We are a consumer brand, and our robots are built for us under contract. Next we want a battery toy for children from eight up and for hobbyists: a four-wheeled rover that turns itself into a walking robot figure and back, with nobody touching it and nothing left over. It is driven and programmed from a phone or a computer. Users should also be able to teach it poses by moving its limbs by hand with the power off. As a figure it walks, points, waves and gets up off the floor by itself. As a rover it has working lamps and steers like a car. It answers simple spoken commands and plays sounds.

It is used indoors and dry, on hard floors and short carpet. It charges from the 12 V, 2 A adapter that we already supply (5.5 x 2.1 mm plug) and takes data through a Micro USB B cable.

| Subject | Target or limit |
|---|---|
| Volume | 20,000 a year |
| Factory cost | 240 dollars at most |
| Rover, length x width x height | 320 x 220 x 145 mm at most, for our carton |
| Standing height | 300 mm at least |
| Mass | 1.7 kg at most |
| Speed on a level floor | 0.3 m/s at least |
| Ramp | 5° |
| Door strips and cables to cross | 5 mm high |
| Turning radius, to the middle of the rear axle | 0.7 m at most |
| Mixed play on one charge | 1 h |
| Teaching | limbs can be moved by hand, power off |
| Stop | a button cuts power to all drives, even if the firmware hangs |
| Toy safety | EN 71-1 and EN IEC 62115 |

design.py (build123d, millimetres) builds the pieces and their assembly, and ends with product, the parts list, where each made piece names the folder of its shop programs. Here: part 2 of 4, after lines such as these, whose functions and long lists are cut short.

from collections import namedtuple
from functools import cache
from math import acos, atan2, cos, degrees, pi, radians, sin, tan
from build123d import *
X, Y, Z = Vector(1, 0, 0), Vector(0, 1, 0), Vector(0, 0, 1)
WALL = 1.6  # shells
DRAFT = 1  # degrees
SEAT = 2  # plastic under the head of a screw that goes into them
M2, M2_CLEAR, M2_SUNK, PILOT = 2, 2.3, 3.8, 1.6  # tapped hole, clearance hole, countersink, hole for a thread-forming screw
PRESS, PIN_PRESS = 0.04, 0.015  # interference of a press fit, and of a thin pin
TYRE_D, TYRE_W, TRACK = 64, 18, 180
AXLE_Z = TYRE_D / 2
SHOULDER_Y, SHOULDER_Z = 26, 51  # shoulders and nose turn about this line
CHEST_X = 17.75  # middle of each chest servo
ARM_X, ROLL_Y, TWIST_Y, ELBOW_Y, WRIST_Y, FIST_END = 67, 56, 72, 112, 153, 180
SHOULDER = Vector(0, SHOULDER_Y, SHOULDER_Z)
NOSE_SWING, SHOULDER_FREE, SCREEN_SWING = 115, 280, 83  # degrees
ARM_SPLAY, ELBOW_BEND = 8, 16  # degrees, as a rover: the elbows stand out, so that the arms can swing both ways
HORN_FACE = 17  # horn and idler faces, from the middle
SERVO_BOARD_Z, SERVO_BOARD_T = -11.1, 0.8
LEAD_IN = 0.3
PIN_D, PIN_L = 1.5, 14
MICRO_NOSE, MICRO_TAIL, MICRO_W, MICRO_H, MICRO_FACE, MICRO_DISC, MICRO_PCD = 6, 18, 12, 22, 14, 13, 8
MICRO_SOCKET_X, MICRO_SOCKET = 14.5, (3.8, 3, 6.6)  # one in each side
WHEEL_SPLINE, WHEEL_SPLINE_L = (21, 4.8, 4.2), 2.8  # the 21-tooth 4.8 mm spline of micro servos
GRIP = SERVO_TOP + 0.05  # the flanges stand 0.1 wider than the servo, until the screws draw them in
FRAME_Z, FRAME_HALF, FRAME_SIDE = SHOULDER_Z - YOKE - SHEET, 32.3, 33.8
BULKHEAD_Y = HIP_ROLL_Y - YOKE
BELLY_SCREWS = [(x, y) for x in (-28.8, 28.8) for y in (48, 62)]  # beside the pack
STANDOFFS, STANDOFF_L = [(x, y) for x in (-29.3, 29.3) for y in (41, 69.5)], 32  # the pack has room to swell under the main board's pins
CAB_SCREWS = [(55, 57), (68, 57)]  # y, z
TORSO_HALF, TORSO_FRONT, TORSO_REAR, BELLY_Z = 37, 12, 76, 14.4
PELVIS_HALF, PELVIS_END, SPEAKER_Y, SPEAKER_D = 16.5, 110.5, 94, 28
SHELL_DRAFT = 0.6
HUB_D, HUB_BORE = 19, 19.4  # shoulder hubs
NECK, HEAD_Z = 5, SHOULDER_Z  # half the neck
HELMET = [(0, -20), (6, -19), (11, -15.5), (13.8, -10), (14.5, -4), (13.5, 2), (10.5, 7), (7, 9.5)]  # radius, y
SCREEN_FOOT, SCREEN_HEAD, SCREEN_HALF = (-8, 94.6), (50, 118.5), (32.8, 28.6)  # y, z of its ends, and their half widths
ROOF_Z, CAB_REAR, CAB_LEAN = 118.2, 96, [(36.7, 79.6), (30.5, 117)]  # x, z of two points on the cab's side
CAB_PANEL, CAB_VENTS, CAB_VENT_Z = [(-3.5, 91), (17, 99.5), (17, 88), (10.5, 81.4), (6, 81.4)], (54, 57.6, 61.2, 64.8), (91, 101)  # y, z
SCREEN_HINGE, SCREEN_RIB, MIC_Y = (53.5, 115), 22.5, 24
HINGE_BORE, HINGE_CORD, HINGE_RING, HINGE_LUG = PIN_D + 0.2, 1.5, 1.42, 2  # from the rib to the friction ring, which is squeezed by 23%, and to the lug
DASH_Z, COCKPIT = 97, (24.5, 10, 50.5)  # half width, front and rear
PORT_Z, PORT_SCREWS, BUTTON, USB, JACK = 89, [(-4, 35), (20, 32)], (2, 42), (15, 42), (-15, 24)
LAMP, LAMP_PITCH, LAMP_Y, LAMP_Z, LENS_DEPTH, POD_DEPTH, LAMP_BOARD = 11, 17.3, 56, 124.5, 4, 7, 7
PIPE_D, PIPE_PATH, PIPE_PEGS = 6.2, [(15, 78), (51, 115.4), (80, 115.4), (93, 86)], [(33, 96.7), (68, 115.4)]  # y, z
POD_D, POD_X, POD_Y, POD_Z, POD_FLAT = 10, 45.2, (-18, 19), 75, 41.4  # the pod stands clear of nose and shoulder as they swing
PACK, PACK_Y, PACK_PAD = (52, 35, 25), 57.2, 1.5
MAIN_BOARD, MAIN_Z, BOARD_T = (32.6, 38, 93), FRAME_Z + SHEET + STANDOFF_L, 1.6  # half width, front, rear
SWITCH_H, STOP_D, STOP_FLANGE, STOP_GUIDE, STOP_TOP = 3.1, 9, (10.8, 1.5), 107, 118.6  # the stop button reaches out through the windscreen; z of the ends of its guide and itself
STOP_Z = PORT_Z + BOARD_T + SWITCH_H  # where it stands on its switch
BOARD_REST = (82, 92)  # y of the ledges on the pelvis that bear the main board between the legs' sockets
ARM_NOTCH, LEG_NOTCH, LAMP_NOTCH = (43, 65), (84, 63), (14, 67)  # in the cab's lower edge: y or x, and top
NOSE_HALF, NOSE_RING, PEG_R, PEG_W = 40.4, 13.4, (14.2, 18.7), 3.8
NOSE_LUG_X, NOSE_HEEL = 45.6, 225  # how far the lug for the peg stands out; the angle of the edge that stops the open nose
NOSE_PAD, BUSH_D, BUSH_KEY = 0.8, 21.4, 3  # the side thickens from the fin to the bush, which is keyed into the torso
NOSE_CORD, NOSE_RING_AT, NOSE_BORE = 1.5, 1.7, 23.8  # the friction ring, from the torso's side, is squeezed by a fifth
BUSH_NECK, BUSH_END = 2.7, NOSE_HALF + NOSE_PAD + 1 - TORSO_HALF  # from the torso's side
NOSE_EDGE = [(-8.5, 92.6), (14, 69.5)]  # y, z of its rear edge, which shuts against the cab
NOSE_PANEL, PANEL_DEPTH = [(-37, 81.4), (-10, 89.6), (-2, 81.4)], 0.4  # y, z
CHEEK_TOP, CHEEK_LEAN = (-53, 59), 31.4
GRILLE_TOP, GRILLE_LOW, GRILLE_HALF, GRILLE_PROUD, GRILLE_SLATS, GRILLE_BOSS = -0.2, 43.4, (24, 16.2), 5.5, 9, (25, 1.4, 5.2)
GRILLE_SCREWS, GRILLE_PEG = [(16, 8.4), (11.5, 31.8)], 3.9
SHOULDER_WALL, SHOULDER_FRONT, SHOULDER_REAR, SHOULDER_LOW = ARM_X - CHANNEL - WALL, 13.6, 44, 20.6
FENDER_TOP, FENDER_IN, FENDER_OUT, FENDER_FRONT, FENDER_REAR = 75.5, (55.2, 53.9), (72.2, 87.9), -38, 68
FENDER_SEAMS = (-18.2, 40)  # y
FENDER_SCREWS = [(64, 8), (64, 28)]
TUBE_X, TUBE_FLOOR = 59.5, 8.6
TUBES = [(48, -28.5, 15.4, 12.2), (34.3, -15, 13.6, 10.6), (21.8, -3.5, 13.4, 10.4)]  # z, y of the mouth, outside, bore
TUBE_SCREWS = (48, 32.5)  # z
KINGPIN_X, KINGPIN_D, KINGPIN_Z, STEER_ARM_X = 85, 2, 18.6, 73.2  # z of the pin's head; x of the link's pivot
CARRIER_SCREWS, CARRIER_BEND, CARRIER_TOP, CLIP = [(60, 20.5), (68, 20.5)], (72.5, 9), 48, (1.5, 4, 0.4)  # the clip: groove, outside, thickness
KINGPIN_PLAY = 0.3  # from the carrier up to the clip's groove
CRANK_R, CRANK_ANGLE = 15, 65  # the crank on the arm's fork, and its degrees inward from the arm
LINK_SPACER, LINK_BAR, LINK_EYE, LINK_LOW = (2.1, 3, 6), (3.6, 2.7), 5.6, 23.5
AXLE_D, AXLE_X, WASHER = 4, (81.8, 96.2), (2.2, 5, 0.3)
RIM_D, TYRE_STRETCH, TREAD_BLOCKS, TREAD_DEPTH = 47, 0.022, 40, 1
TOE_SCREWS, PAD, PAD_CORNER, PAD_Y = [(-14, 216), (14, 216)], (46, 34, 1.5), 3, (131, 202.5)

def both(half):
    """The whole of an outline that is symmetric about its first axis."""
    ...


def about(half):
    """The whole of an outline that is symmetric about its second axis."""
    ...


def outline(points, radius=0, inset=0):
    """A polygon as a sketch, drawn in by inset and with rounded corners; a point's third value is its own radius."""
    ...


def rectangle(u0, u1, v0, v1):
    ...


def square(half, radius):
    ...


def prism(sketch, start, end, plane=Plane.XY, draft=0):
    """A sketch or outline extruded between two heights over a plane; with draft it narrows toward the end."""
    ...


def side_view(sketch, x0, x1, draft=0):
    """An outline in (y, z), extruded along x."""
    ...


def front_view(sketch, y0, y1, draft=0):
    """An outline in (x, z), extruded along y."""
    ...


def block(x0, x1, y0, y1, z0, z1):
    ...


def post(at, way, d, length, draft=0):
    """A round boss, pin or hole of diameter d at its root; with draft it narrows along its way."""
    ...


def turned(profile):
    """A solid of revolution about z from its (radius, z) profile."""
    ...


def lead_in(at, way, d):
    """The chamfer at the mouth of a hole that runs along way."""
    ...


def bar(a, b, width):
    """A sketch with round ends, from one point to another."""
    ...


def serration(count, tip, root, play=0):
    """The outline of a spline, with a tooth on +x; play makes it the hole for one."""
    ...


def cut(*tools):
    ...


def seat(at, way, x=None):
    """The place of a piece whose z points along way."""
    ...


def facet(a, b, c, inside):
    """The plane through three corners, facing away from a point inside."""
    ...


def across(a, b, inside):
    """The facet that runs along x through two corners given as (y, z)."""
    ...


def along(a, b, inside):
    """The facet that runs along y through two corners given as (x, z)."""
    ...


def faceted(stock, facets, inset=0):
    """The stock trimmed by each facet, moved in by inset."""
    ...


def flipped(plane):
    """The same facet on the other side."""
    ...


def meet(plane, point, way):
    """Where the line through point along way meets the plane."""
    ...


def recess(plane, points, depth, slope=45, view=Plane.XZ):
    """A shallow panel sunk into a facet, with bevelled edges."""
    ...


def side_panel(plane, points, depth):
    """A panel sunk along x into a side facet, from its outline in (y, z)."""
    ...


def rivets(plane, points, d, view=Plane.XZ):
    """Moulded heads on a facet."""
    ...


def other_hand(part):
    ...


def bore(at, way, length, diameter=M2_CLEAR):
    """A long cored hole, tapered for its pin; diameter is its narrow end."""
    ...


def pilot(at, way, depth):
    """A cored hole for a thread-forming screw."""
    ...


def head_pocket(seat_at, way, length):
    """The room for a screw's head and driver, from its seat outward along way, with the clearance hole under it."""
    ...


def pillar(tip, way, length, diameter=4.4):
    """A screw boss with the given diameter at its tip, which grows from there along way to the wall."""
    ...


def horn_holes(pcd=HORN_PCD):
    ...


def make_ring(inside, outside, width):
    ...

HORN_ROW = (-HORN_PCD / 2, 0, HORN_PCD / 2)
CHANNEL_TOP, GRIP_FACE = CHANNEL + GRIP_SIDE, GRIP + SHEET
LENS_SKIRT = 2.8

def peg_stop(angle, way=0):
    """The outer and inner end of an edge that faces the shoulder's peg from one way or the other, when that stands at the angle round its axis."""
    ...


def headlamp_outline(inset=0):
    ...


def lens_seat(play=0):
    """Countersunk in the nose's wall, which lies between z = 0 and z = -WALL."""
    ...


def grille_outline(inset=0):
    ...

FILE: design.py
def slat_steps(depth):
    """The stepped front of the slats, as (distance down, height), drawn depth further back."""
    pitch = (GRILLE_LOW - GRILLE_TOP - 1.6) / GRILLE_SLATS
    steps = [(GRILLE_TOP + 0.8 + (k + part) * pitch, GRILLE_PROUD - back - depth) for k in range(GRILLE_SLATS) for part, back in ((0, 2.2), (0.74, 0.5), (0.86, 0.5))]
    return [(-5, steps[0][1]), *steps, (GRILLE_LOW - 0.8, steps[0][1]), (50, steps[0][1])]


def under_lip():
    """Where the nose's lip comes over the grille's two bosses."""
    return side_view([(GRILLE_TOP, 0), (GRILLE_TOP - 3 * tan(radians(CHEEK_LEAN)), 3), (-9, 3), (-9, 0)], -50, 50)


def make_grille():
    """Its back lies on the cheeks at z = 0; y runs down."""
    (top, low), (x, v, d) = GRILLE_HALF, GRILLE_BOSS
    with BuildPart() as grille:
        add(prism(grille_outline(), 0, GRILLE_PROUD, draft=DRAFT))
        opening = about([(top - 3.4, GRILLE_TOP + 1.2), (low - 1.2, GRILLE_LOW - 1.2)])
        cut(prism(opening, GRILLE_PROUD + 0.1, 1, draft=DRAFT) & side_view([*slat_steps(0), (50, 9), (-5, 9)], -30, 30))
        cut(prism(outline(opening, inset=0.1), 0, GRILLE_PROUD, draft=DRAFT) & side_view([*slat_steps(WALL), (50, -1), (-5, -1)], -30, 30))
        for side in (1, -1):
            add([post((side * x, v, 0), Z, d, GRILLE_PROUD, DRAFT) - under_lip(), post((side * x, v - 0.5, GRILLE_PROUD), Z, d - 1.4, 1.2)])
            cut(bore((side * x, v + 0.4, 0), Z, GRILLE_PROUD - 0.6, 1.6))
            for at in GRILLE_SCREWS:
                add(post((side * at[0], at[1], 0), Z, 4.4, 5) & side_view([*slat_steps(0.3), (50, -1), (-5, -1)], -30, 30))
                add(post((side * at[0], at[1], 0), -Z, GRILLE_PEG, WALL - 0.1, DRAFT))  # passes through the cheek
                cut(pilot((side * at[0], at[1], -WALL), Z, WALL + 3.9))
    return grille.part


def make_left_headlamp_lens():
    """A plug that fills the window, with a skirt on which the lamp board is bonded."""
    with BuildPart() as lens:
        add([lens_seat(0.04), prism(headlamp_outline(0.64), -WALL, -LENS_SKIRT), post((0, 0, 0), Z, 4, 0.7, 40)])
        cut(prism(headlamp_outline(1.7), -1, -LENS_SKIRT))
        cut(block(-2.4, 2.4, -2.8, -1.2, -LENS_SKIRT, 0.8 - LENS_SKIRT))  # clears the solder of the leads
    return lens.part


def make_right_headlamp_lens():
    return other_hand(make_left_headlamp_lens())


def lamp_board_outline():
    return square(LAMP_BOARD / 2, 1)


def make_lamp_board():
    with BuildPart() as board:
        add(prism(lamp_board_outline(), 0, SERVO_BOARD_T))
    return board.part


def make_nose_bush():
    """Carries the shoulder's hub inside and the nose outside; z = 0 is the torso's side. The shoulder keeps it in"""
    bore_r, r, journal, rim_z = HUB_BORE / 2, BUSH_D / 2, NOSE_BORE / 2 - 0.1, BUSH_END - 0.9
    with BuildPart() as bush:
        spigot = [(bore_r, -WALL), (r - 0.3, -WALL), (r, 0.3 - WALL), (r, BUSH_NECK), (journal - 0.3, BUSH_NECK), (journal, BUSH_NECK + 0.3), (journal, rim_z)]
        add(turned(spigot + [(journal + 1.2, rim_z), (journal + 1.2, BUSH_END), (bore_r + 0.3, BUSH_END), (bore_r, BUSH_END - 0.3)]))
        cut(block(-12, 12, -BUSH_KEY / 2 - 0.1, BUSH_KEY / 2 + 0.1, -WALL, 0.3))
    return bush.part


def make_o_ring(inside, cord):
    with BuildPart() as ring:
        Torus((inside + cord) / 2, cord / 2)
    return ring.part


# ---------------------------------------------------------------- torso, cab and head

IN_CAB = (0, 50, 80)
SCREEN_FACE = across(SCREEN_FOOT, SCREEN_HEAD, IN_CAB)
CAB_SIDE = along(*CAB_LEAN, IN_CAB)
SCREEN_SEAT = SCREEN_FACE.offset(-WALL - 0.02)
HINGE_AT, LAMP_LEAD_Y = Vector(0, *SCREEN_HINGE), LAMP_Y + LENS_DEPTH + 2.6


def pelvis_plan(start, inset=0):
    return outline(about([(PELVIS_HALF - inset, start), (PELVIS_HALF - inset, PELVIS_END - inset, 14 - inset)]))


def torso_plan(rear, inset=0):
    return outline(about([(TORSO_HALF - inset, TORSO_FRONT + inset, 4 - inset), (TORSO_HALF - inset, rear)]))


def shaft_openings():
    """Half in the belly and half in the cab: the keyed seats of the bushes, and the square neck."""
    neck = [(NECK + 0.2, HEAD_Z), (NECK + 0.05, HEAD_Z + NECK + 0.05)]
    neck = about([(neck[1][0], HEAD_Z - NECK - 0.05), *neck])
    keys = [block(-50, 50, SHOULDER_Y - BUSH_KEY / 2, SHOULDER_Y + BUSH_KEY / 2, *sorted((SHOULDER_Z + way * (HUB_BORE / 2 + 0.1), SHOULDER_Z + way * 12))) for way in (1, -1)]
    return [post(SHOULDER + X * (side * 33), X * side, BUSH_D + 0.15, 6) - keys for side in (1, -1)] + [front_view(neck, TORSO_FRONT - 1, TORSO_FRONT + 2.5)]


def belly_body(wall):
    low = BELLY_Z + wall
    return prism(torso_plan(TORSO_REAR + 2 * bool(wall), 0.8 * wall), SHOULDER_Z, low, draft=SHELL_DRAFT), prism(pelvis_plan(BULKHEAD_Y + 0.5 - 4 * bool(wall), wall), SHOULDER_Z, low, draft=SHELL_DRAFT)


def waist():
    """The gap for the frame's bulkhead; its edges lean 3 degrees, for the mould shuts on them."""
    floor, front, rear = BELLY_Z + WALL, TORSO_REAR - 0.5, BULKHEAD_Y + 1
    lean = (SHOULDER_Z - floor) * tan(radians(3))
    return side_view([(front, floor), (rear, floor), (rear + lean, SHOULDER_Z), (front - lean, SHOULDER_Z)], -60, 60)


def nose_stops():
    """The open nose rests against these"""
    outer, inner = peg_stop(NOSE_HEEL + NOSE_SWING)
    toe = tuple(0.86 * a + 0.14 * b for a, b in zip(inner, outer))  # clear of the nose's ring
    lug = [toe, outer, (outer[0] + 0.2, SHOULDER_Z), (toe[0] - 0.1, SHOULDER_Z)]
    plan = lambda side: [(side * x, z) for x, z in ((TORSO_HALF - 0.6, 40), (NOSE_HALF + 0.5, 40), (NOSE_HALF + 0.7, SHOULDER_Z), (TORSO_HALF - 0.6, SHOULDER_Z))]
    return [side_view(lug, -50, 50) & front_view(plan(side), 30, 50) for side in (1, -1)]


def make_belly():
    """The lower shell of the torso, with the pelvis that holds the loudspeaker"""
    floor = BELLY_Z + WALL
    with BuildPart() as belly:
        add([*belly_body(0), block(-PELVIS_HALF + 0.4, PELVIS_HALF - 0.4, 70, 82, BELLY_Z, floor)])
        cut(*belly_body(WALL), *shaft_openings(), waist())
        add(nose_stops())
        rests = [rectangle(side * (PELVIS_HALF - WALL + 0.1), side * (PELVIS_HALF - 0.1), *BOARD_REST) for side in (1, -1)]
        add([prism(rest, SHOULDER_Z, MAIN_Z, draft=DRAFT) for rest in rests])
        add([post((*at, floor), Z, 7.4, FRAME_Z - floor, DRAFT) for at in BELLY_SCREWS])
        cut(*[head_pocket((*at, FRAME_Z - SEAT), -Z, 4) for at in BELLY_SCREWS])
        add(post((0, SPEAKER_Y, floor), Z, SPEAKER_D - 0.4, 1) - post((0, SPEAKER_Y, floor), Z, SPEAKER_D - 4, 1))
        for k in range(-2, 3):
            half = (11**2 - (4 * abs(k) + 1) ** 2) ** 0.5
            cut(prism(outline(rectangle(-half, half, SPEAKER_Y + 4 * k - 1, SPEAKER_Y + 4 * k + 1), 0.9), BELLY_Z, floor))
        under, half = Plane((0, 0, BELLY_Z), z_dir=-Z), PELVIS_HALF - 2.6
        cut(recess(under, about([(half, 80.5), (half, 99), (half - 6, 107)]), PANEL_DEPTH, view=Plane.XY))
        for side in (1, -1):  # the belt's stripes
            cut(*[recess(under, rectangle(side * 12, side * end, y - 0.9, y + 0.9), PANEL_DEPTH, view=Plane.XY) for y, end in ((67, 33), (70, 30), (73, 27))])
    return belly.part


def cab_body(wall):
    lean = tan(radians(SHELL_DRAFT))
    side = along((TORSO_HALF, SHOULDER_Z), (TORSO_HALF - 30 * lean, SHOULDER_Z + 30), IN_CAB)
    back = [across((CAB_REAR, SHOULDER_Z), (CAB_REAR - 30 * lean, SHOULDER_Z + 30), IN_CAB), across((CAB_REAR, 84), (80, ROOF_Z), IN_CAB)]
    body = faceted(block(-45, 45, -20, 100, SHOULDER_Z - bool(wall), ROOF_Z - wall), [side, flipped(side), CAB_SIDE, flipped(CAB_SIDE), *back], wall)
    return body - faceted(block(-45, 45, -30, SCREEN_HEAD[0] + 0.7 + wall, 60, 130), [Plane(SCREEN_SEAT.offset(-wall).origin, z_dir=-SCREEN_SEAT.z_dir)])


def cockpit(wall=0):
    half, front, rear = COCKPIT
    return prism(outline(rectangle(-half, half, front, rear), inset=-wall), 125, DASH_Z - wall, draft=SHELL_DRAFT)


def mic_tower(wall=0):
    return prism(outline(rectangle(-8.5, 8.5, MIC_Y - 7, MIC_Y + 6), inset=wall), DASH_Z - WALL * bool(wall) - 0.1, DASH_Z + 4.8 - wall, draft=3)


def hinge_slots():
    y, z = SCREEN_HINGE
    return [prism(rectangle(side * (SCREEN_RIB - 1.3), side * (SCREEN_RIB + HINGE_LUG + 0.09), 47, y + 3.6), ROOF_Z + 2, z - 3.4, draft=DRAFT) for side in (1, -1)]


def cab_front():
    """What is cut from the cab's sides, where the nose shuts against them."""
    (y0, z0), (y1, z1) = NOSE_EDGE
    corner = TORSO_FRONT - 1.2
    edge_z = z0 + (z1 - z0) * (corner - y0) / (y1 - y0)
    return side_view([(-30, 100), (y0 + 0.03, 100), (y0 + 0.03, z0), (corner, edge_z + 0.03), (TORSO_FRONT, SHOULDER_Z), (TORSO_FRONT, 40), (-30, 40)], -50, 50)


def lead_notches(reach=39):
    """Open downward, so that the cab goes on over the plugged leads"""
    notch = lambda at, top: [(at - 2.5, SHOULDER_Z - 1), (at - 1.7, top), (at + 1.7, top), (at + 2.5, SHOULDER_Z - 1)]
    sides = [side_view(notch(*at), side * 34, side * reach) for at in (ARM_NOTCH, LEG_NOTCH) for side in (1, -1)]
    return sides + [front_view(notch(side * LAMP_NOTCH[0], LAMP_NOTCH[1]), TORSO_FRONT - 1, TORSO_FRONT + 2.5) for side in (1, -1)]


def cab_side_holes(side):
    """For the hinge pin, the screws and the pipe's pegs"""
    holes = [(SCREEN_RIB, SCREEN_HINGE, PIN_D - PIN_PRESS), *((30, at, M2_CLEAR) for at in CAB_SCREWS), *((27.5, at, 2.5) for at in PIPE_PEGS)]
    return [post((side * x, *at), X * side, d, 45 - x) for x, at, d in holes]


def cab_side_panels(side):
    """The sunk panel behind the nose, and the louvres."""
    louvres = [[(y, CAB_VENT_Z[0]), (y + 1.6, CAB_VENT_Z[0]), (y + 4.6, CAB_VENT_Z[1]), (y + 3, CAB_VENT_Z[1])] for y in CAB_VENTS]
    tools = [side_panel(CAB_SIDE, CAB_PANEL, PANEL_DEPTH), *(side_panel(CAB_SIDE, louvre, WALL + 0.3) for louvre in louvres)]
    return tools if side > 0 else [other_hand(tool) for tool in tools]


def nail_notch(side):
    """A bevel under the windscreen's edge, to lift it by"""
    edge = [meet(CAB_SIDE, meet(SCREEN_SEAT, (0, y, 0), Z), X) for y in (-3, 10)]
    bevel = facet(edge[0] - X * 2, edge[1] - X * 2, edge[0] - Z * 1.8 + X * 0.3, (60, 0, 120))
    notch = faceted(side_view([(-2.5, 90), (9.5, 90), (10, 106), (-3, 106)], 25, 40), [bevel])
    return notch if side > 0 else other_hand(notch)


def lamp_screws():
    return [(side * LAMP_PITCH / 2, LAMP_Y + LENS_DEPTH + POD_DEPTH / 2) for side in (1, -1)]


def make_cab():
    hinge_y, hinge_z = SCREEN_HINGE
    with BuildPart() as cab:
        add([cab_body(0), prism(pelvis_plan(90), SHOULDER_Z, SHOULDER_Z + 6, draft=SHELL_DRAFT)])
        cut(cab_front())
        cut(cab_body(WALL) - cockpit(WALL), cockpit(), prism(pelvis_plan(88, WALL), SHOULDER_Z, SHOULDER_Z + 6 - WALL, draft=SHELL_DRAFT))
        add(side_view([(TORSO_FRONT, SHOULDER_Z), (TORSO_FRONT + 1.2, SHOULDER_Z), (TORSO_FRONT + 1.8, 105), (TORSO_FRONT - 0.6, 105)], -40, 40) & cab_body(0.5) & block(-40, 40, 0, 20, SHOULDER_Z, 110) - cockpit())
        add(mic_tower())
        add([prism(rectangle(-9.2, 9.2, MIC_Y + y - 0.6, MIC_Y + y + 0.6), DASH_Z - 0.1, DASH_Z + 4, draft=3) for y in (-4.5, -2, 0.5, 3)])  # its ribs
        cut(mic_tower(WALL), post((0, MIC_Y, DASH_Z), Z, 2.4, 8))
        for side in (1, -1):  # lugs of the hinge
            add(prism(rectangle(side * (SCREEN_RIB + 1.3), side * 30, hinge_y - 2.4, hinge_y + 2.4), ROOF_Z - 1, hinge_z - 2.4, draft=DRAFT))
            cut(*cab_side_holes(side), *cab_side_panels(side), nail_notch(side))
        cut(*hinge_slots(), side_view([(49, 116.3), (hinge_y - 1, ROOF_Z + 0.01), (49, 120)], -40, 40))
        add([pillar((*at, PORT_Z + BOARD_T), Z, DASH_Z - 1 - PORT_Z - BOARD_T) for at in PORT_SCREWS])
        add(post((*BUTTON, DASH_Z - 0.5), Z, STOP_D + 3.4, STOP_GUIDE - DASH_Z + 0.5, SHELL_DRAFT))  # guides the stop button
        cut(*[pilot((*at, PORT_Z), Z, 6.9) for at in PORT_SCREWS])
        cut(bore((*BUTTON, STOP_GUIDE + 1), -Z, 14, STOP_D + 0.2), post((*JACK, 90), Z, 8.1, 10), prism(outline(rectangle(USB[0] - 4.4, USB[0] + 4.4, USB[1] - 2, USB[1] + 2), 1), 90, 100))
        cut(*[post((*at, 110), Z, M2_CLEAR, 10) for at in lamp_screws()], *[prism(outline(rectangle(k * LAMP_PITCH - 3.3, k * LAMP_PITCH + 3.3, LAMP_LEAD_Y - 2, LAMP_LEAD_Y + 3), 0.6), 110, 120) for k in (-1, 0, 1)])
        cut(*shaft_openings(), *lead_notches())
    return cab.part


def make_windscreen():
    (y0, z0), (y1, z1), (foot, head) = SCREEN_FOOT, SCREEN_HEAD, SCREEN_HALF
    hinge_y, hinge_z = SCREEN_HINGE
    bevel = facet((foot, y0, z0), (head, y1, z1), (head + 2.6, y1, z1 - 1.1), IN_CAB)
    with BuildPart() as screen:
        pane = faceted(block(-40, 40, y0, y1, 85, 125), [SCREEN_FACE, Plane(SCREEN_FACE.offset(-WALL).origin, z_dir=-SCREEN_FACE.z_dir)])
        add(faceted(pane, [bevel, flipped(bevel), CAB_SIDE, flipped(CAB_SIDE)]))
        arm = [(22, 106), (y1 - 0.3, 117.4), (hinge_y + 2.3, 117.4, 2.2), (hinge_y + 2.3, hinge_z - 2.3, 2.2), (y1, hinge_z - 2.3), (36, 107.5)]
        taper = [(-0.7, 104), (0.7, 104), (0.85, hinge_z), (0.8, 118), (-0.8, 118), (-0.85, hinge_z)]
        add([side_view(arm, -30, 30) & front_view([(side * SCREEN_RIB + x, z) for x, z in taper], 0, 60) for side in (1, -1)])
        cut(post(HINGE_AT - X * 30, X, HINGE_BORE, 60), post((0, MIC_Y, 100), Z, 5, 15), post((*BUTTON, 105), Z, STOP_D + 1.6, 20))
    return screen.part


def lamp_plane(k):
    """The face of a roof lamp's pod, looking forward."""
    return Plane((k * LAMP_PITCH, LAMP_Y + LENS_DEPTH, LAMP_Z), x_dir=X, z_dir=-Y)


def lamp_bar_holes():
    """For the screws"""
    return [post((*at, ROOF_Z + 4.9), -Z, PILOT, 20) for at in lamp_screws()]


def lamp_lead_slots():
    """Open to the front, where the lens covers them, so that a lamp's lead is laid in with its plug on"""
    return [front_view(rectangle(k * LAMP_PITCH - 1.1, k * LAMP_PITCH + 1.1, ROOF_Z - 1, LAMP_Z), LAMP_Y + LENS_DEPTH, LAMP_LEAD_Y + 2, DRAFT) for k in (-1, 0, 1)]


def make_lamp_bar():
    front, rear = LAMP_Y + LENS_DEPTH, LAMP_Y + LENS_DEPTH + POD_DEPTH
    with BuildPart() as bar:
        add(front_view(rectangle(-LAMP_PITCH - 4.4, LAMP_PITCH + 4.4, ROOF_Z, ROOF_Z + 5.8), front, rear - 1, SHELL_DRAFT))
        for k in (-1, 0, 1):
            pod = lamp_plane(k)
            add(prism(square(LAMP / 2, 1.8), 0, -POD_DEPTH, pod, DRAFT))
            cut(prism(square(LAMP_BOARD / 2 + 0.7, 1), 0, -1.8, pod), prism(square(LAMP_BOARD / 2 - 0.5, 1), 0, 1.4 - POD_DEPTH, pod, DRAFT))
        cut(*lamp_bar_holes(), *lamp_lead_slots())
    return bar.part


def make_roof_lens():
    """z = 0 lies on the pod; the spigot holds the lamp board down."""
    with BuildPart() as lens:
        add([prism(square(LAMP / 2, 1.8), 0, LENS_DEPTH, draft=2), prism(square(LAMP_BOARD / 2 + 0.65, 1), 0, -1)])
        chamfer(lens.faces().sort_by(Axis.Z)[-1].edges(), 0.4)
        cut(prism(square(LAMP / 2 - 1.1, 0.8), LENS_DEPTH, LENS_DEPTH - 0.3, draft=30))  # the pane lies in a bezel, which is nicked on each side
        cut(*[prism(rectangle(LAMP / 2 - 0.8, LAMP, -0.5, 0.5), LENS_DEPTH, LENS_DEPTH - 1, draft=5).rotate(Axis.Z, 90 * k) for k in range(4)])
        cut(prism(square(LAMP_BOARD / 2 - 0.4, 0.8), -1, LENS_DEPTH - WALL, draft=2))
    return lens.part


PIPE_PLANE = Plane(CAB_SIDE.offset(PIPE_D / 2).origin, x_dir=Y, z_dir=CAB_SIDE.z_dir)


def pipe_run():
    ends = [meet(PIPE_PLANE, (0, *at), X) for at in PIPE_PATH]
    with BuildPart() as run:
        with BuildLine() as path:
            FilletPolyline(*ends, radius=9)
        with BuildSketch(Plane(ends[0], z_dir=ends[1] - ends[0])):
            Circle(PIPE_D / 2)
        sweep(path=path.wire())
    return run.part


def pipe_core():
    """The groove that keeps the pipe's wall even, on the side toward the cab."""
    flat = [tuple(PIPE_PLANE.to_local_coords(meet(PIPE_PLANE, (0, *at), X)))[:2] for at in PIPE_PATH]
    grooves = []
    for (a, b), spans in zip(zip(flat, flat[1:]), ([(0.14, 0.42), (0.58, 0.9)], [(0.16, 0.44)], [(0.24, 0.88)])):
        a, b = Vector(*a), Vector(*b)
        aside = Vector(a.Y - b.Y, b.X - a.X).normalized() * 1.3
        for start, end in spans:
            corners = [a + (b - a) * start - aside, a + (b - a) * end - aside, a + (b - a) * end + aside, a + (b - a) * start + aside]
            grooves.append(side_view([tuple(PIPE_PLANE.from_local_coords(corner))[1:] for corner in corners], 25, 45, SHELL_DRAFT))
    return [faceted(groove, [PIPE_PLANE.offset(1)]) for groove in grooves]


def pod_core():
    return side_view(rectangle(POD_Y[0], POD_Y[1] - 9, POD_Z - 2.9, POD_Z + 2.9), 38, POD_X + 2.4, DRAFT)

@cache
def make_left_pipe():
    """The roll bar along the cab, with the domed pod at its foot."""
    front, rear = POD_Y
    with BuildPart() as pipe:
        add(pipe_run())
        with BuildPart() as pod:
            add(post((POD_X, front - POD_D / 2, POD_Z), Y, POD_D, rear - front + POD_D / 2))
            fillet(pod.edges().filter_by(GeomType.CIRCLE).sort_by(Axis.Y)[0], POD_D / 2 - 0.4)
            split(bisect_by=Plane.YZ.offset(POD_FLAT))  # flat toward the nose
        root = side_view(rectangle(TORSO_FRONT - 0.4, rear, POD_Z - 2.4, POD_Z + 6), POD_X, TORSO_HALF - 0.2, SHELL_DRAFT)
        add(faceted(root, [along((POD_X, POD_Z + POD_D / 2 + 0.02), (TORSO_HALF, POD_Z + POD_D / 2 + 0.2), IN_CAB)]))
        add(Solid.make_sphere(PIPE_D / 2 + 0.1).translate(meet(PIPE_PLANE, (0, *PIPE_PATH[-1]), X)))
        cut(*pipe_core(), pod_core(), side_view(rectangle(TORSO_FRONT + 1.4, rear - 2.3, POD_Z - 0.8, POD_Z + 2.4), 30, POD_X + 2.4, SHELL_DRAFT))
        add([post(meet(PIPE_PLANE, (0, *at), X), -X, 2.4, PIPE_D / 2 + 2) for at in PIPE_PEGS])
    return pipe.part


def make_right_pipe():
    return other_hand(make_left_pipe())


def helmet(wall=0):
    """The head, round about the y axis"""
    top, chin = HELMET[0][1] + wall, HELMET[-1][1] - wall
    points = [(0, top), *((r - wall * (0.3 + 0.7 * r / 14.5), top + (y - HELMET[0][1]) * (chin - top) / (HELMET[-1][1] - HELMET[0][1])) for r, y in HELMET[1:])]
    with BuildPart() as head:
        with BuildSketch():
            with BuildLine():
                Spline(*points, tangents=[(1, 0), (-0.8, 0.6)])
                Polyline(points[-1], (0, chin), points[0])
            make_face()
        revolve(axis=Axis.Y)
    return head.part.rotate(Axis.Y, 40)


HEAD_SCREW = (0, -8)


def head_half(way):
    """The half of the head above (1) or below (-1) its parting, with crest, ear and neck"""
    groove = TORSO_FRONT - 0.1, TORSO_FRONT + WALL + 0.15
    with BuildPart() as half:
        add([helmet(), seat((0, -3, 0), X, Z) * turned(both([(0, 16), (4.5, 15.9)]))])
        add(side_view([(-22.5, 0), (-22, 8 * way, 4), (-13, 15.6 * way, 4), (-9, 14 * way), (-8.5, 0)], -3, 3) & prism(rectangle(-1.7, 1.7, -30, 0), 0, 18 * way, draft=DRAFT))
        add([prism(rectangle(-NECK, NECK, 8, groove[1] + 0.1), 0, NECK * way, draft=2), prism(rectangle(-7.5, 7.5, groove[1], groove[1] + 1.6), 0, 7 * way, draft=DRAFT)])
        add(block(-20, 20, -30, 20, *sorted((0, 20 * way))), mode=Mode.INTERSECT)
        cut(helmet(WALL), prism(rectangle(-3.2, 3.2, 6, 17), -0.1 * way, 3.2 * way, draft=2))
    return half.part


def make_faceplate():
    with BuildPart() as face:
        add(head_half(-1))
        add(faceted(prism(about([(6.5, -1), (4, 7)]), -9, -16, draft=4), [facet((0, -1, -15.8), (0, 7, -12.6), (7, -1, -13), (0, 0, 0)), facet((0, -1, -15.8), (0, 7, -12.6), (-7, -1, -13), (0, 0, 0))]) - helmet(0.8))  # mouth guard
        cut(prism(about([(8.5, -7.5), (7, -3.5), (1.5, -2.6)]), -20, -8, draft=DRAFT) - helmet(0.6))  # visor
        add(pillar((*HEAD_SCREW, 0), -Z, 13))
        cut(pilot((*HEAD_SCREW, 0), -Z, 7))
    return face.part


def make_helmet():
    with BuildPart() as back:
        add([head_half(1), faceted(pillar((*HEAD_SCREW, 0), Z, 14, 7.4), [across((-4.3, 13.4), (-11.7, 12), (0, 0, 0))])])
        cut(head_pocket((*HEAD_SCREW, 2), Z, 16))
    return back.part


def main_board_outline():
    half, front, rear = MAIN_BOARD
    return outline(rectangle(-half, half, front, rear), 2)


def make_main_board():
    with BuildPart() as board:
        add(prism(main_board_outline(), 0, BOARD_T))
        cut(*[post((*at, 0), Z, 2.2, BOARD_T) for at in STANDOFFS])
    return board.part


def port_board_outline():
    return outline(rectangle(PORT_SCREWS[0][0] - 3.5, PORT_SCREWS[1][0] + 3.5, 28, 48), 2)


def make_port_board():
    with BuildPart() as board:
        add(prism(port_board_outline(), 0, BOARD_T))
        cut(*[post((*at, 0), Z, 2.2, BOARD_T) for at in PORT_SCREWS])
    return board.part


def make_stop_button():
    """Its flange is caught under the cockpit's floor, with a fork round a screw boss, and the rib across its bore stands on the switch at z = 0"""
    length, boss = STOP_TOP - STOP_Z, Vector(PORT_SCREWS[0]) - Vector(BUTTON)
    fork_end, fork_root = boss.length + 1.5, boss.length - 2.6
    with BuildPart() as button:
        add([post((0, 0, 0), Z, STOP_D, length, SHELL_DRAFT), post((0, 0, 0), Z, *STOP_FLANGE)])
        add(prism(both([(0, 3.8), (fork_end, 3.8), (fork_end, 2.35), (fork_root, 2.35)]), 0, STOP_FLANGE[1]).rotate(Axis.Z, degrees(atan2(boss.Y, boss.X))))
        chamfer(button.faces().sort_by(Axis.Z)[-1].edges(), 0.5)
        cut(bore((0, 0, 0), Z, length - WALL, STOP_D - 3.4))
        add(prism(rectangle(-0.9, 0.9, -3.6, 3.6), length - 1, 0, draft=SHELL_DRAFT))
    return button.part


def make_stop_switch():
    with BuildPart() as switch:
        Box(6, 6, SWITCH_H - 0.7, align=(Align.CENTER, Align.CENTER, Align.MIN))
        add(post((0, 0, 0), Z, 3.4, SWITCH_H))
    return switch.part


def make_plug(length, width, height, way):
    """A mated plug and socket, along x."""
    with BuildPart() as pair:
        Box(length, width, height)
        chamfer(pair.edges().filter_by(Axis.X).group_by(Axis.Z)[-1], 0.6)  # the key
        cut(post((-length, 0, 0), X, way, 2 * length))
    return pair.part


def make_pack():
    with BuildPart() as pack:
        Box(*PACK, align=(Align.CENTER, Align.CENTER, Align.MIN))
        fillet(pack.edges().filter_by(Axis.X), 3)
    return pack.part


PACK_PAD_OUTLINE, PACK_CHEEK_OUTLINE = rectangle(-19, 19, -14, 14), rectangle(-PACK[1] / 2, PACK[1] / 2, -PACK[2] / 2, PACK[2] / 2)


def make_pack_pad():
    with BuildPart() as pad:
        add(prism(outline(PACK_PAD_OUTLINE, PAD_CORNER), 0, PACK_PAD))
    return pad.part


def make_pack_cheek():
    """Keeps the standoffs off the pack's sides"""
    with BuildPart() as cheek:
        add(prism(outline(PACK_CHEEK_OUTLINE, PAD_CORNER), 0, PACK_PAD))
    return cheek.part


def make_speaker():
    with BuildPart() as speaker:
        add(turned([(0, 1.4), (5, 2), (12, 0.6), (12, 0), (SPEAKER_D / 2, 0), (SPEAKER_D / 2, 1.1), (11.4, 3.1), (6.75, 3.1), (6.75, 5), (0, 5)]))
    return speaker.part


def make_microphone():
    with BuildPart() as microphone:
        Cylinder(3, 2.7, align=(Align.CENTER, Align.CENTER, Align.MAX))
        fillet(microphone.edges().filter_by(GeomType.CIRCLE), 0.25)
    return microphone.part


def make_jack():
    """Panel socket for a 5.5 x 2.1 barrel plug, with an M8 x 1 thread."""
    with BuildPart() as jack:
        add(turned([(0, -13), (3.25, -13), (3.25, -8), (4, -8), (4, 0), (5, 0), (5, 2), (2.85, 2), (2.85, -7), (1, -7), (1, 0), (0, 0)]))
    return jack.part


def make_hexagon(flats, length, hole):
    with BuildPart() as hexagon:
        with BuildSketch():
            RegularPolygon(flats / 2, 6, major_radius=False)
            Circle(hole / 2, mode=Mode.SUBTRACT)
        extrude(amount=length)
    return hexagon.part


def make_standoff():
    with BuildPart() as standoff:
        add(make_hexagon(4, STANDOFF_L, M2))
        add(post((0, 0, -3), Z, M2, STANDOFF_L - 3))
    return standoff.part


# ---------------------------------------------------------------- shoulder

IN_FENDER = (64, 0, 55)
FENDER_SLOPE = across((-19, FENDER_TOP), (-36, 61.5), IN_FENDER)
FENDER_CORNER = facet((FENDER_OUT[0], -19, FENDER_TOP), (74, -36, 61.5), (FENDER_OUT[1], -23, 66.8), IN_FENDER)
FENDER_WING = facet((74, FENDER_FRONT, 58.4), (74, FENDER_FRONT - 0.4, 38), (84, -33.4, 58.4), IN_FENDER)
FENDER_FLANK = along((FENDER_OUT[0], FENDER_TOP), (FENDER_OUT[1], 66.8), IN_FENDER)
FENDER_FACES = [
    FENDER_SLOPE,
    FENDER_CORNER,
    FENDER_WING,
    across((-36, 61.5), (FENDER_FRONT, 58.4), IN_FENDER),
    across((FENDER_FRONT, 58.4), (FENDER_FRONT - 0.4, 38), IN_FENDER),
    FENDER_FLANK,
    along((FENDER_OUT[1], 66.8), (FENDER_OUT[1] + 0.4, 40), IN_FENDER),
    along((FENDER_IN[0], FENDER_TOP), (FENDER_IN[1], 73.2), IN_FENDER),
    along((FENDER_IN[1], 73.2), (FENDER_IN[1] - 0.3, 56), IN_FENDER),
    facet((FENDER_IN[0], -19, FENDER_TOP), (FENDER_IN[0], -36, 61.5), (FENDER_IN[1], -17, 73.2), IN_FENDER),
    facet((FENDER_OUT[1], 36, 66.8), (FENDER_OUT[0], 58, FENDER_TOP), (76, FENDER_REAR, 70), IN_FENDER),
    across((63, FENDER_TOP), (FENDER_REAR, 70), IN_FENDER),
]


def fender_body(wall):
    return faceted(block(45, 95, -45, 80, 37.7 - bool(wall), FENDER_TOP - wall), FENDER_FACES, wall)


def fender_openings():
    """The arch over the tubes, the edge in front of the tyre, and the lower edges of the sides."""
    arch = front_view([(45, 58.4), (FENDER_IN[1], 58.4), (67.6, 57.6, 7), (66.6, 30), (45, 30)], -45, 80)
    wing = front_view([(71, 37.7), (83, 45.5), (86.4, 65), (95, 65), (95, 30), (71, 30)], -45, 80)
    skirt = side_view([(-32.4, 30), (-32.1, 50), (-20, 65), (90, 65), (90, 30)], 70, 95)
    rear = side_view([(2, 30), (2.5, 58), (10, 66.6), (40, 66.6), (44, 70.2), (90, 70.2), (90, 30)], 45, 78)
    tail = side_view([(37, 30), (37.4, 65), (44, 70.2), (90, 70.2), (90, 30)], 70, 95)
    return [arch, wing, skirt, rear, tail]


def fender_pockets():
    return [head_pocket((*at, SHOULDER_Z + GRIP_FACE + SEAT), Z, 9) for at in FENDER_SCREWS]


@cache
def make_left_fender():
    frame_top = SHOULDER_Z + GRIP_FACE
    with BuildPart() as fender:
        add(fender_body(0))
        top, flank = Plane.XY.offset(FENDER_TOP), [(74.2, -17), (84.6, -19.2), (84.6, 34), (74.2, 44), (74.2, 24), (77, 20), (77, 6), (74.2, 2)]
        cut(recess(FENDER_CORNER, [(74.6, 72.4), (84.8, 67), (83.6, 63.2), (75.8, 62.4)], PANEL_DEPTH), recess(FENDER_WING, [(75, 54.4), (82.6, 55.4), (81.6, 47), (75, 42.6)], PANEL_DEPTH, 65))
        cut(recess(FENDER_FLANK, flank, PANEL_DEPTH, view=Plane.XY), *[recess(top, rectangle(50, 75, y - 0.5, y + 0.5), 0.3, view=Plane.XY) for y in FENDER_SEAMS])
        add(rivets(FENDER_SLOPE, [(57.6, 63.6), (71, 63.6)], 2.2) + rivets(top, [(57.6, 59), (69.6, 59)], 2.2, Plane.XY))
        add(rivets(FENDER_CORNER.offset(-PANEL_DEPTH), [(76.2, 69.6), (82.4, 66), (77, 63.5)], 1.5) + rivets(FENDER_FLANK.offset(-PANEL_DEPTH), [(76.4, -14), (76.4, 38)], 1.5, Plane.XY))
        cut(fender_body(WALL), *fender_openings())
        for x0, x1 in ((57.4, 61), (62.2, 65.8), (67, 70.6)):  # vents
            cut(prism(outline(rectangle(x0, x1, -16.4, 1), 0.8), FENDER_TOP + 1, FENDER_TOP - WALL - 0.1))
        ribs = side_view([(-40, 59), (-35, 59), (-19, 63), (0, frame_top + 0.6), (8, frame_top + 0.6), (17, frame_top + 2), (28, frame_top + 2), (28, 80), (-40, 80)], 55, 75) & fender_body(0.7)
        add([prism(rectangle(x - 0.7, x + 0.7, -41, 29), FENDER_TOP, 58, draft=SHELL_DRAFT) & ribs for x in (61.6, 66.4)])
        add([pillar((*at, frame_top), Z, FENDER_TOP - 1 - frame_top, 7.2) for at in FENDER_SCREWS])
        cut(*fender_pockets())
    return fender.part


def make_right_fender():
    return other_hand(make_left_fender())


SHOULDER_RIM, HUB_X = 68.5, CHEST_X + HORN_FACE


def shoulder_tub(wall):
    corners = rectangle(SHOULDER_FRONT + wall, SHOULDER_REAR - wall, SHOULDER_LOW + wall, 64 + 10 * bool(wall))
    return side_view(outline(corners), SHOULDER_RIM + bool(wall), SHOULDER_WALL + wall, SHELL_DRAFT)


def hub_holes():
    """The three long screws, and the two pockets that core the hub."""
    floor = SHOULDER_WALL + WALL
    pockets = [[(SHOULDER_Y + way * y, SHOULDER_Z + z) for y, z in both([(2.8, 5.2), (6, 4.2), (7.7, 1.4)])] for way in (1, -1)]
    return [bore((floor, SHOULDER_Y, SHOULDER_Z + z), -X, floor - HUB_X, 2.15) for z in HORN_ROW] + [side_view(outline(p, 0.6), floor, HUB_X + 2, SHELL_DRAFT) for p in pockets]


def shoulder_cutaway():
    """For the frame, the wheel's carrier and the drag link."""
    edge, low = 64.5, LINK_LOW + 1.8  # the walls end clear of the link at full lock
    return [front_view([(edge, low + 0.2), (80, low), (80, 80), (edge, 80)], 0, 50), front_view([(SHOULDER_WALL + WALL, low + 0.4), (80, low), (80, 80), (SHOULDER_WALL + WALL, 80)], 30, 50)]


@cache
def make_left_shoulder():
    """The shoulder's shell, with the hub that reaches the chest servo's horn and the peg that carries the nose over."""
    with BuildPart() as shoulder:
        add([shoulder_tub(0), side_view([(SHOULDER_Y - 8, 63), (SHOULDER_Y + 8, 63), (SHOULDER_Y + 3, 70.5, 2), (SHOULDER_Y - 3, 70.5, 2)], SHOULDER_WALL, SHOULDER_WALL + WALL)])
        cut(shoulder_tub(WALL), *shoulder_cutaway())
        add(pillar(SHOULDER + X * HUB_X, X, SHOULDER_WALL - HUB_X, HUB_D))
        for way, reach in ((1, PEG_R[1]), (-1, HUB_D / 2 + 2.1)):  # the upper rib is the peg, and both keep the bush in
            rib = outline(rectangle(SHOULDER_Y - PEG_W / 2, SHOULDER_Y + PEG_W / 2, SHOULDER_Z + way * 8, SHOULDER_Z + way * reach), 1)
            add(side_view(rib, SHOULDER_WALL, TORSO_HALF + BUSH_END + 0.2, SHELL_DRAFT))
        cut(*hub_holes())
        for z in TUBE_SCREWS:
            add(pillar((TUBE_X, TUBE_FLOOR, z), Y, SHOULDER_FRONT + 1 - TUBE_FLOOR))
            cut(pilot((TUBE_X, TUBE_FLOOR, z), Y, 8))
    return shoulder.part


def make_right_shoulder():
    return other_hand(make_left_shoulder())


TUBES_BACK, TUBE_LIP = SHOULDER_FRONT - 0.1, 0.8
TUBES_BLOCK = rectangle(52.6, 63, 12.8, 20.3)
TUBES_PLATE = [(51.4, 27.6, 1), (64.5, 27.6), (66, 30), (72.6, 30, 1), (72.6, 35.4, 1), (69, 35.4), (69, 57, 7), (51.4, 57, 7)]


def tube_bores():
    floors = (TUBE_FLOOR, TUBE_FLOOR, TUBES_BACK)
    return [post((TUBE_X, mouth, z), Y, inside, floor - WALL - mouth, SHELL_DRAFT) for (z, mouth, _, inside), floor in zip(TUBES, floors)]


def tube_sockets():
    return [post((TUBE_X, TUBES_BACK, z), -Y, inside - 0.4, TUBES_BACK - TUBE_FLOOR, DRAFT) for z, _, _, inside in TUBES[:2]]


@cache
def make_left_tubes():
    with BuildPart() as tubes:
        for z, mouth, outside, _ in TUBES:
            r, length = outside / 2, TUBES_BACK - mouth
            profile = [(0, 0), (r - TUBE_LIP, 0), (r - TUBE_LIP, 0.8), (r - 0.2, 0.9), (r, 1.2), (r, 5), (r - 0.35, 5.6), (r - 0.35, length - 6.6), (r + 0.1, length - 6), (r + 0.1, length), (0, length)]
            add(seat((TUBE_X, mouth, z), Y, Z) * turned(profile))
            for side in (1, -1):  # flutes
                cut(side_view(outline(rectangle(mouth + 6.6, TUBES_BACK - 7.6, z - 1.1, z + 1.1), 0.8), TUBE_X + side * (r + 1), TUBE_X + side * (r - 0.75)))
        tapers = [Plane((TUBE_X, TUBES_BACK - WALL, 0), z_dir=(side * tan(radians(DRAFT)), -1, 0)) for side in (1, -1)]
        add(faceted(front_view(outline(TUBES_BLOCK, 1), TUBES_BACK - WALL, 38, SHELL_DRAFT), tapers))
        add(faceted(front_view(TUBES_PLATE, TUBES_BACK - WALL, TUBES_BACK), tapers))
        (inner, low), _, (_, high), _ = TUBES_BLOCK
        cut(*[side_view(rectangle(y - 1, y + 1, low - 1, high + 1), inner - 0.1, inner + 0.5, 30) for y in (17, 24, 31)])  # stripes
        cut(front_view(outline(TUBES_BLOCK, inset=1.2), 38, TUBES_BACK + 0.1, DRAFT), *tube_bores(), *tube_sockets())
        cut(*[post((TUBE_X, 0, z), Y, M2_CLEAR, 12) for z in TUBE_SCREWS])
    return tubes.part


def make_right_tubes():
    return other_hand(make_left_tubes())


CARRIER_LOW, KNUCKLE_ARM, KINGPIN_L = SHOULDER_Z - GRIP, LINK_LOW + LINK_SPACER[2], 31.5


def carrier_holes():
    return [bore((*at, CARRIER_LOW), Z, 2 * GRIP, 2.15) for at in CARRIER_SCREWS] + [post((KINGPIN_X, 0, CARRIER_LOW), Z, KINGPIN_D + 0.15, 2 * GRIP), lead_in((KINGPIN_X, 0, CARRIER_LOW), Z, KINGPIN_D + 0.15)]


@cache
def make_left_wheel_carrier():
    """A wall as high as the shoulder's frame, screwed to both its flanges; the kingpin turns in its end"""
    path, top = [*CARRIER_SCREWS, CARRIER_BEND, (KINGPIN_X, 0)], SHOULDER_Z + GRIP
    with BuildPart() as carrier:
        add([prism(bar(a, b, 2.9), CARRIER_LOW, top, draft=SHELL_DRAFT) for a, b in zip(path, path[1:])])
        add([post((*at, CARRIER_LOW), Z, 5.8, 2 * GRIP, SHELL_DRAFT) for at in (*CARRIER_SCREWS, path[-1])])
        cut(front_view([(71.5, top), (78, CARRIER_TOP), (95, CARRIER_TOP), (95, top)], -10, 30), *carrier_holes())
    return carrier.part


def make_right_wheel_carrier():
    return other_hand(make_left_wheel_carrier())


def knuckle_holes():
    """For the link's screw, the kingpin and the axle."""
    pin = post((KINGPIN_X, 0, KINGPIN_Z), Z, KINGPIN_D + 0.1, 20)  # the pin slides in; its head and its clip keep it there
    return [pilot((STEER_ARM_X, 0, KNUCKLE_ARM), Z, 7.5), pin, post((AXLE_X[0], 0, AXLE_Z), X, AXLE_D + 0.05, 8)]


def make_knuckle():
    """Carries the stub axle; its arm reaches inward to the drag link."""
    top, eye = CARRIER_LOW - 0.05, STEER_ARM_X + LINK_EYE / 2 + 0.4
    with BuildPart() as knuckle:
        add(front_view([(STEER_ARM_X, top - 1), (STEER_ARM_X, KNUCKLE_ARM + 0.2), (eye, KNUCKLE_ARM + 0.2), (eye, LINK_LOW), (KINGPIN_X, KINGPIN_Z + 2.4), (KINGPIN_X, top - 1)], -1.5, 1.5))
        add([post((STEER_ARM_X, 0, KNUCKLE_ARM), Z, 5.2, top - 0.5 - KNUCKLE_ARM), post((KINGPIN_X, 0, KINGPIN_Z), Z, 4.6, top - KINGPIN_Z)])
        add(post((AXLE_X[0] - 1.4, 0, AXLE_Z), X, 6.6, 7))
        cut(front_view(rectangle(KINGPIN_X - 1.4, KINGPIN_X + 3, 24.2, 28.6), -4, 4))  # bares the pin
        cut(*knuckle_holes())
    return knuckle.part


CRANK_PIN = Vector(ARM_X, ROLL_Y) + (Y * CRANK_R).rotate(Axis.Z, CRANK_ANGLE - ARM_SPLAY)
LINK_L = (CRANK_PIN - X * STEER_ARM_X).length


def make_drag_link():
    """From the knuckle to the crank, along x; z = 0 is the middle of its bar"""
    (width, thickness), (_, spacer_d, spacer_l) = LINK_BAR, LINK_SPACER
    with BuildPart() as link:
        add(prism(bar((0, 0), (LINK_L, 0), width), -thickness / 2, thickness / 2))
        for x, way in ((0, -1), (LINK_L, 1)):
            add(post((x, 0, -way * thickness / 2), Z * way, LINK_EYE, thickness))
            add(post((x, 0, way * thickness / 2), Z * way, LINK_EYE, spacer_l - 0.3 - thickness, DRAFT))
            cut(post((x, 0, -9), Z, spacer_d + 0.15, 18))
    return link.part


def stub_axle_profile():
    length, r = AXLE_X[1] - AXLE_X[0], AXLE_D / 2
    return [(0, 0), (r - 0.3, 0), (r, 0.3), (r, length - 0.3), (r - 0.3, length), (0, length)]


def make_stub_axle():
    with BuildPart() as axle:
        add(turned(stub_axle_profile()))
        cut(post((-5, 0, KINGPIN_X - AXLE_X[0]), X, KINGPIN_D + 0.1, 10), post((0, 0, AXLE_X[1] - AXLE_X[0]), -Z, M2, 6))
    return axle.part


GROOVE_Z = CARRIER_TOP + KINGPIN_PLAY
CLIP_GROOVE = (GROOVE_Z - KINGPIN_Z, GROOVE_Z - KINGPIN_Z + CLIP[2] + 0.1)


def kingpin_profile():
    r = KINGPIN_D / 2
    return [(0, -1.2), (0.8, -1.1), (1.5, -0.6), (1.6, 0), (r, 0), (r, KINGPIN_L - LEAD_IN), (r - LEAD_IN, KINGPIN_L), (0, KINGPIN_L)]


def make_kingpin():
    """It slides through the knuckle, and locks the stub axle there."""
    with BuildPart() as pin:
        add(turned(kingpin_profile()))
        cut(turned(rectangle(CLIP[0] / 2, KINGPIN_D, *CLIP_GROOVE)))
    return pin.part


def make_clip():
    """DIN 6799, open toward +x."""
    groove, outside, thickness = CLIP
    with BuildPart() as clip:
        add(make_ring(groove, outside, thickness))
        cut(prism(both([(0.3, 0.64), (1, 0.7), (2.1, 1.1)]), 0, thickness))
    return clip.part


# ---------------------------------------------------------------- wheels, about z, with +z outward


def tyre_body(depth=0):
    r, w, bead = TYRE_D / 2 - depth, TYRE_W / 2 - depth / 2, RIM_D * (1 - TYRE_STRETCH) / 2
    half = [(bead, TYRE_W / 2 - 1.4), (bead + 2.5, TYRE_W / 2), (TYRE_D / 2 - 5.2, TYRE_W / 2), (r - 2.4, w - 0.7), (r - 0.8, w - 2.4), (r, 2.5)]
    return turned(both(half))


def tread_grooves():
    """The grooves of one pair of blocks: a hooked one from the middle to the shoulder on each side, half a pitch apart."""
    hook = [(-1.5, 0), (-0.1, 1.7), (-1.3, 2.9), (0.9, 5.2), (-0.5, 6.8), (-0.5, 10), (0.6, 10), (0.6, 7.1), (2.3, 5.2), (0.1, 2.9), (1.3, 1.7), (-0.2, 0)]
    groove = prism(hook, TYRE_D / 2 + 1, TYRE_D / 2 - 6, Plane.YZ) - tyre_body(TREAD_DEPTH)
    return [groove, groove.rotate(Axis.X, 180).rotate(Axis.Z, 180 / TREAD_BLOCKS)]


def make_tyre():
    r = TYRE_D / 2
    with BuildPart() as tyre:
        add(tyre_body())
        cut(turned(both([(r - TREAD_DEPTH - 0.1, 0.3), (r + 1, 0.7)])))
        cut(turned(both([(20, TYRE_W / 2 - 4.2), (r - 5.6, TYRE_W / 2 - 2.9), (r - 3.5, TYRE_W / 2 - 3.6), (r - 2.9, 2.2)])))  # hollow
        for groove in tread_grooves():
            cut(*[groove.rotate(Axis.Z, 360 * k / TREAD_BLOCKS) for k in range(TREAD_BLOCKS)])
    return tyre.part


RIM_WEB, RIM_EDGE = 4.4, TYRE_W / 2 - 1.4


def rim():
    """A dished disc with five forked spokes and a ring of moulded bolt heads, inside the tyre's seat."""
    r, face = RIM_D / 2 + 0.04, RIM_WEB + WALL
    with BuildPart() as part:
        section = [(0, RIM_WEB), (r - 1.7, RIM_WEB), (r - 1.55, -RIM_EDGE), (r - 0.14, -RIM_EDGE), (r + 0.03, RIM_EDGE), (r + 0.8, RIM_EDGE), (r + 0.8, RIM_EDGE + 1.2)]
        add(turned(section + [(r - 2, RIM_EDGE + 1.2), (r - 3.4, RIM_WEB + WALL), (0, RIM_WEB + WALL)]))
        for k in range(5):
            cut(prism(outline(both([(9, 2.6), (18, 7.6), (19.4, 0)]), 1.2), 0, 10).rotate(Axis.Z, 72 * k))
            cut(prism(outline(both([(10.5, 0.8), (19, 1.6)]), 0.6), face, face - 0.6, draft=10).rotate(Axis.Z, 72 * k + 36))
            add(post((6, 0, face), Z, 2.2, 0.8, 5).rotate(Axis.Z, 72 * k + 36))
    return part.part


def make_front_rim():
    start = KINGPIN_X + 2.6 - TRACK / 2
    with BuildPart() as wheel:
        add([rim(), pillar((0, 0, start), Z, RIM_WEB + 1 - start, 7.6)])
        cut(bore((0, 0, start), Z, RIM_WEB + WALL - start, AXLE_D + 0.15))
    return wheel.part


SPLINE_END = -2  # of the wheel servo, from the wheel's middle


def make_rear_rim():
    """Its hub has the teeth of the servo's spline moulded in, line to line."""
    mouth = SPLINE_END - WHEEL_SPLINE_L + 0.1
    with BuildPart() as wheel:
        add([rim(), pillar((0, 0, mouth), Z, RIM_WEB + 1 - mouth, 8)])
        cut(prism(serration(*WHEEL_SPLINE), mouth, SPLINE_END), post((0, 0, mouth), Z, WHEEL_SPLINE[1] + 0.2, 0.45, 45), head_pocket((0, 0, SPLINE_END + WALL), Z, 8))
    return wheel.part


# ---------------------------------------------------------------- arm, about its own line y

ARM_IN, ARM_OUT, ARM_END, ARM_FLOOR = -9, 21, ELBOW_Y + 8.8, MICRO_H / 2 + 0.05
ARM_SCREW, FOREARM_SCREW = (9.5, 102.3), (0, ELBOW_Y + 18.2)
TWIST_MIDDLE = TWIST_Y + MICRO_FACE


def make_micro_servo():
    with BuildPart() as case:
        add(prism(outline(rectangle(-MICRO_NOSE, MICRO_TAIL, -MICRO_W / 2, MICRO_W / 2), 1), -MICRO_H / 2, MICRO_H / 2))
        Hole(2.1)
        with Locations(*[(MICRO_SOCKET_X, side * (MICRO_W - MICRO_SOCKET[1]) / 2) for side in (1, -1)]):
            Box(*MICRO_SOCKET, mode=Mode.SUBTRACT)
    return case.part


def make_micro_output():
    """The shaft passes through the case and ends in a disc on each side."""
    with BuildPart() as output:
        add(turned(both([(0, MICRO_FACE), (MICRO_DISC / 2, MICRO_FACE), (MICRO_DISC / 2, MICRO_H / 2 + 0.3), (2, MICRO_H / 2 + 0.3)])))
        cut(*[post((*at, -MICRO_FACE), Z, M2, 2 * MICRO_FACE) for at in horn_holes(MICRO_PCD)])
    return output.part


def upper_arm_body(wall, way):
    plan = [(ARM_IN, TWIST_Y + 1.2), (ARM_OUT, TWIST_Y + 1.2, 3), (ARM_OUT, ARM_END, 3), (ARM_IN, ARM_END, 5)]
    inner = rectangle(ARM_IN + wall, ARM_OUT - wall, TWIST_Y + 1.2 + wall, ARM_END - wall)
    corners = [(*at, max(corner[2] - wall, 1)) if len(corner) > 2 else at for at, corner in zip(inner, plan)]
    return prism(corners, -way * 0.1 * bool(wall), way * (ARM_FLOOR + WALL - wall), draft=SHELL_DRAFT)


def upper_arm_notches(way):
    """For the twist servo's disc, and for the leads that come and go."""
    notch = lambda x: front_view([(x - 2.2, -way), (x - 2, 2 * way), (x + 2, 2 * way), (x + 2.2, -way)], TWIST_Y, TWIST_Y + 3)
    return [post((0, TWIST_Y, 0), Y, MICRO_DISC + 0.8, 3), notch(MICRO_SOCKET_X).translate((0, ARM_END - 2.4 - TWIST_Y, 0)), side_view([(98.5, -way), (98.7, 2 * way), (103.3, 2 * way), (103.5, -way)], ARM_IN - 1, ARM_IN + 2)]


def nest(plan, way, floor):
    """A low frame round a servo's case."""
    return prism(outline(plan, inset=-1.6), floor, way * (ARM_FLOOR - 2.8), draft=DRAFT) - prism(outline(plan, inset=-0.2), 0, floor, draft=0.7)


def disc_way(y, way):
    return post((0, y, 0), Z * way, MICRO_DISC + 0.8, 16, SHELL_DRAFT)


def upper_arm_half(way):
    """Twist and elbow servos lie trapped between the two halves."""
    floor = way * (ARM_FLOOR + 0.5)
    twist = block(-MICRO_NOSE - 0.05, MICRO_TAIL + 0.05, TWIST_Y, TWIST_MIDDLE + MICRO_H / 2 + 0.05, -MICRO_W / 2 - 0.03, MICRO_W / 2 + 0.03)
    elbow = rectangle(-MICRO_NOSE, MICRO_TAIL, ELBOW_Y - MICRO_W / 2, ELBOW_Y + MICRO_W / 2)
    with BuildPart() as half:
        add(upper_arm_body(0, way))
        cut(upper_arm_body(WALL, way))
        for y in (TWIST_MIDDLE - 7, TWIST_MIDDLE + MICRO_H / 2 + 0.05):
            add(prism(rectangle(ARM_IN + 1, ARM_OUT - 1, y - 1.3 * (y < 90) - 1.2, y + 1.2), floor, way * (MICRO_W / 2 - 2.6), draft=SHELL_DRAFT) - twist - post((0, 90, 0), Y, MICRO_DISC + 0.8, 12))
        cut(*[prism(rectangle(x - 1.7, x + 1.7, 94, 99), 0, way * (ARM_FLOOR - 0.4), draft=DRAFT) for x in (3, MICRO_SOCKET_X)])  # the leads pass the rib
        add(nest(elbow, way, floor) & upper_arm_body(0.4, way))
        cut(disc_way(ELBOW_Y, way), *upper_arm_notches(way))
        face = Plane((0, 0, way * (ARM_FLOOR + WALL)), z_dir=Z * way)
        cut(recess(face, rectangle(ARM_IN + 2, ARM_OUT - 2, TWIST_Y + 3.2, 98.6), 0.25, view=Plane.XY), recess(face, [(10.5, 108), (ARM_OUT - 2, 101), (ARM_OUT - 2, ARM_END - 2.5)], PANEL_DEPTH, view=Plane.XY))
        for y in range(77, 95, 4):  # louvres
            cut(prism([(-3, y), (15, y + 3), (15, y + 4.6), (-3, y + 1.6)], way * 14, way * (ARM_FLOOR + WALL - 0.6)))
    return half.part


def screwed(half, at, way, height):
    """A half shell with its screw boss: the upper one takes the head, the lower one the thread."""
    with BuildPart() as shell:
        add([half, pillar((*at, 0), Z * way, height, 6.6 if way > 0 else 4.6)])
        cut(head_pocket((*at, 2), Z, height + 1) if way > 0 else pilot((*at, 0), -Z, 7))
    return shell.part


def make_upper_arm_front():
    return screwed(upper_arm_half(-1), ARM_SCREW, -1, ARM_FLOOR + 0.5)


def make_upper_arm_back():
    return screwed(upper_arm_half(1), ARM_SCREW, 1, ARM_FLOOR + 0.5)


EAR, FOREARM_HALF, FOREARM_START, FIST_START = 8, 8.6, ELBOW_Y + 14.5, WRIST_Y + 11.8
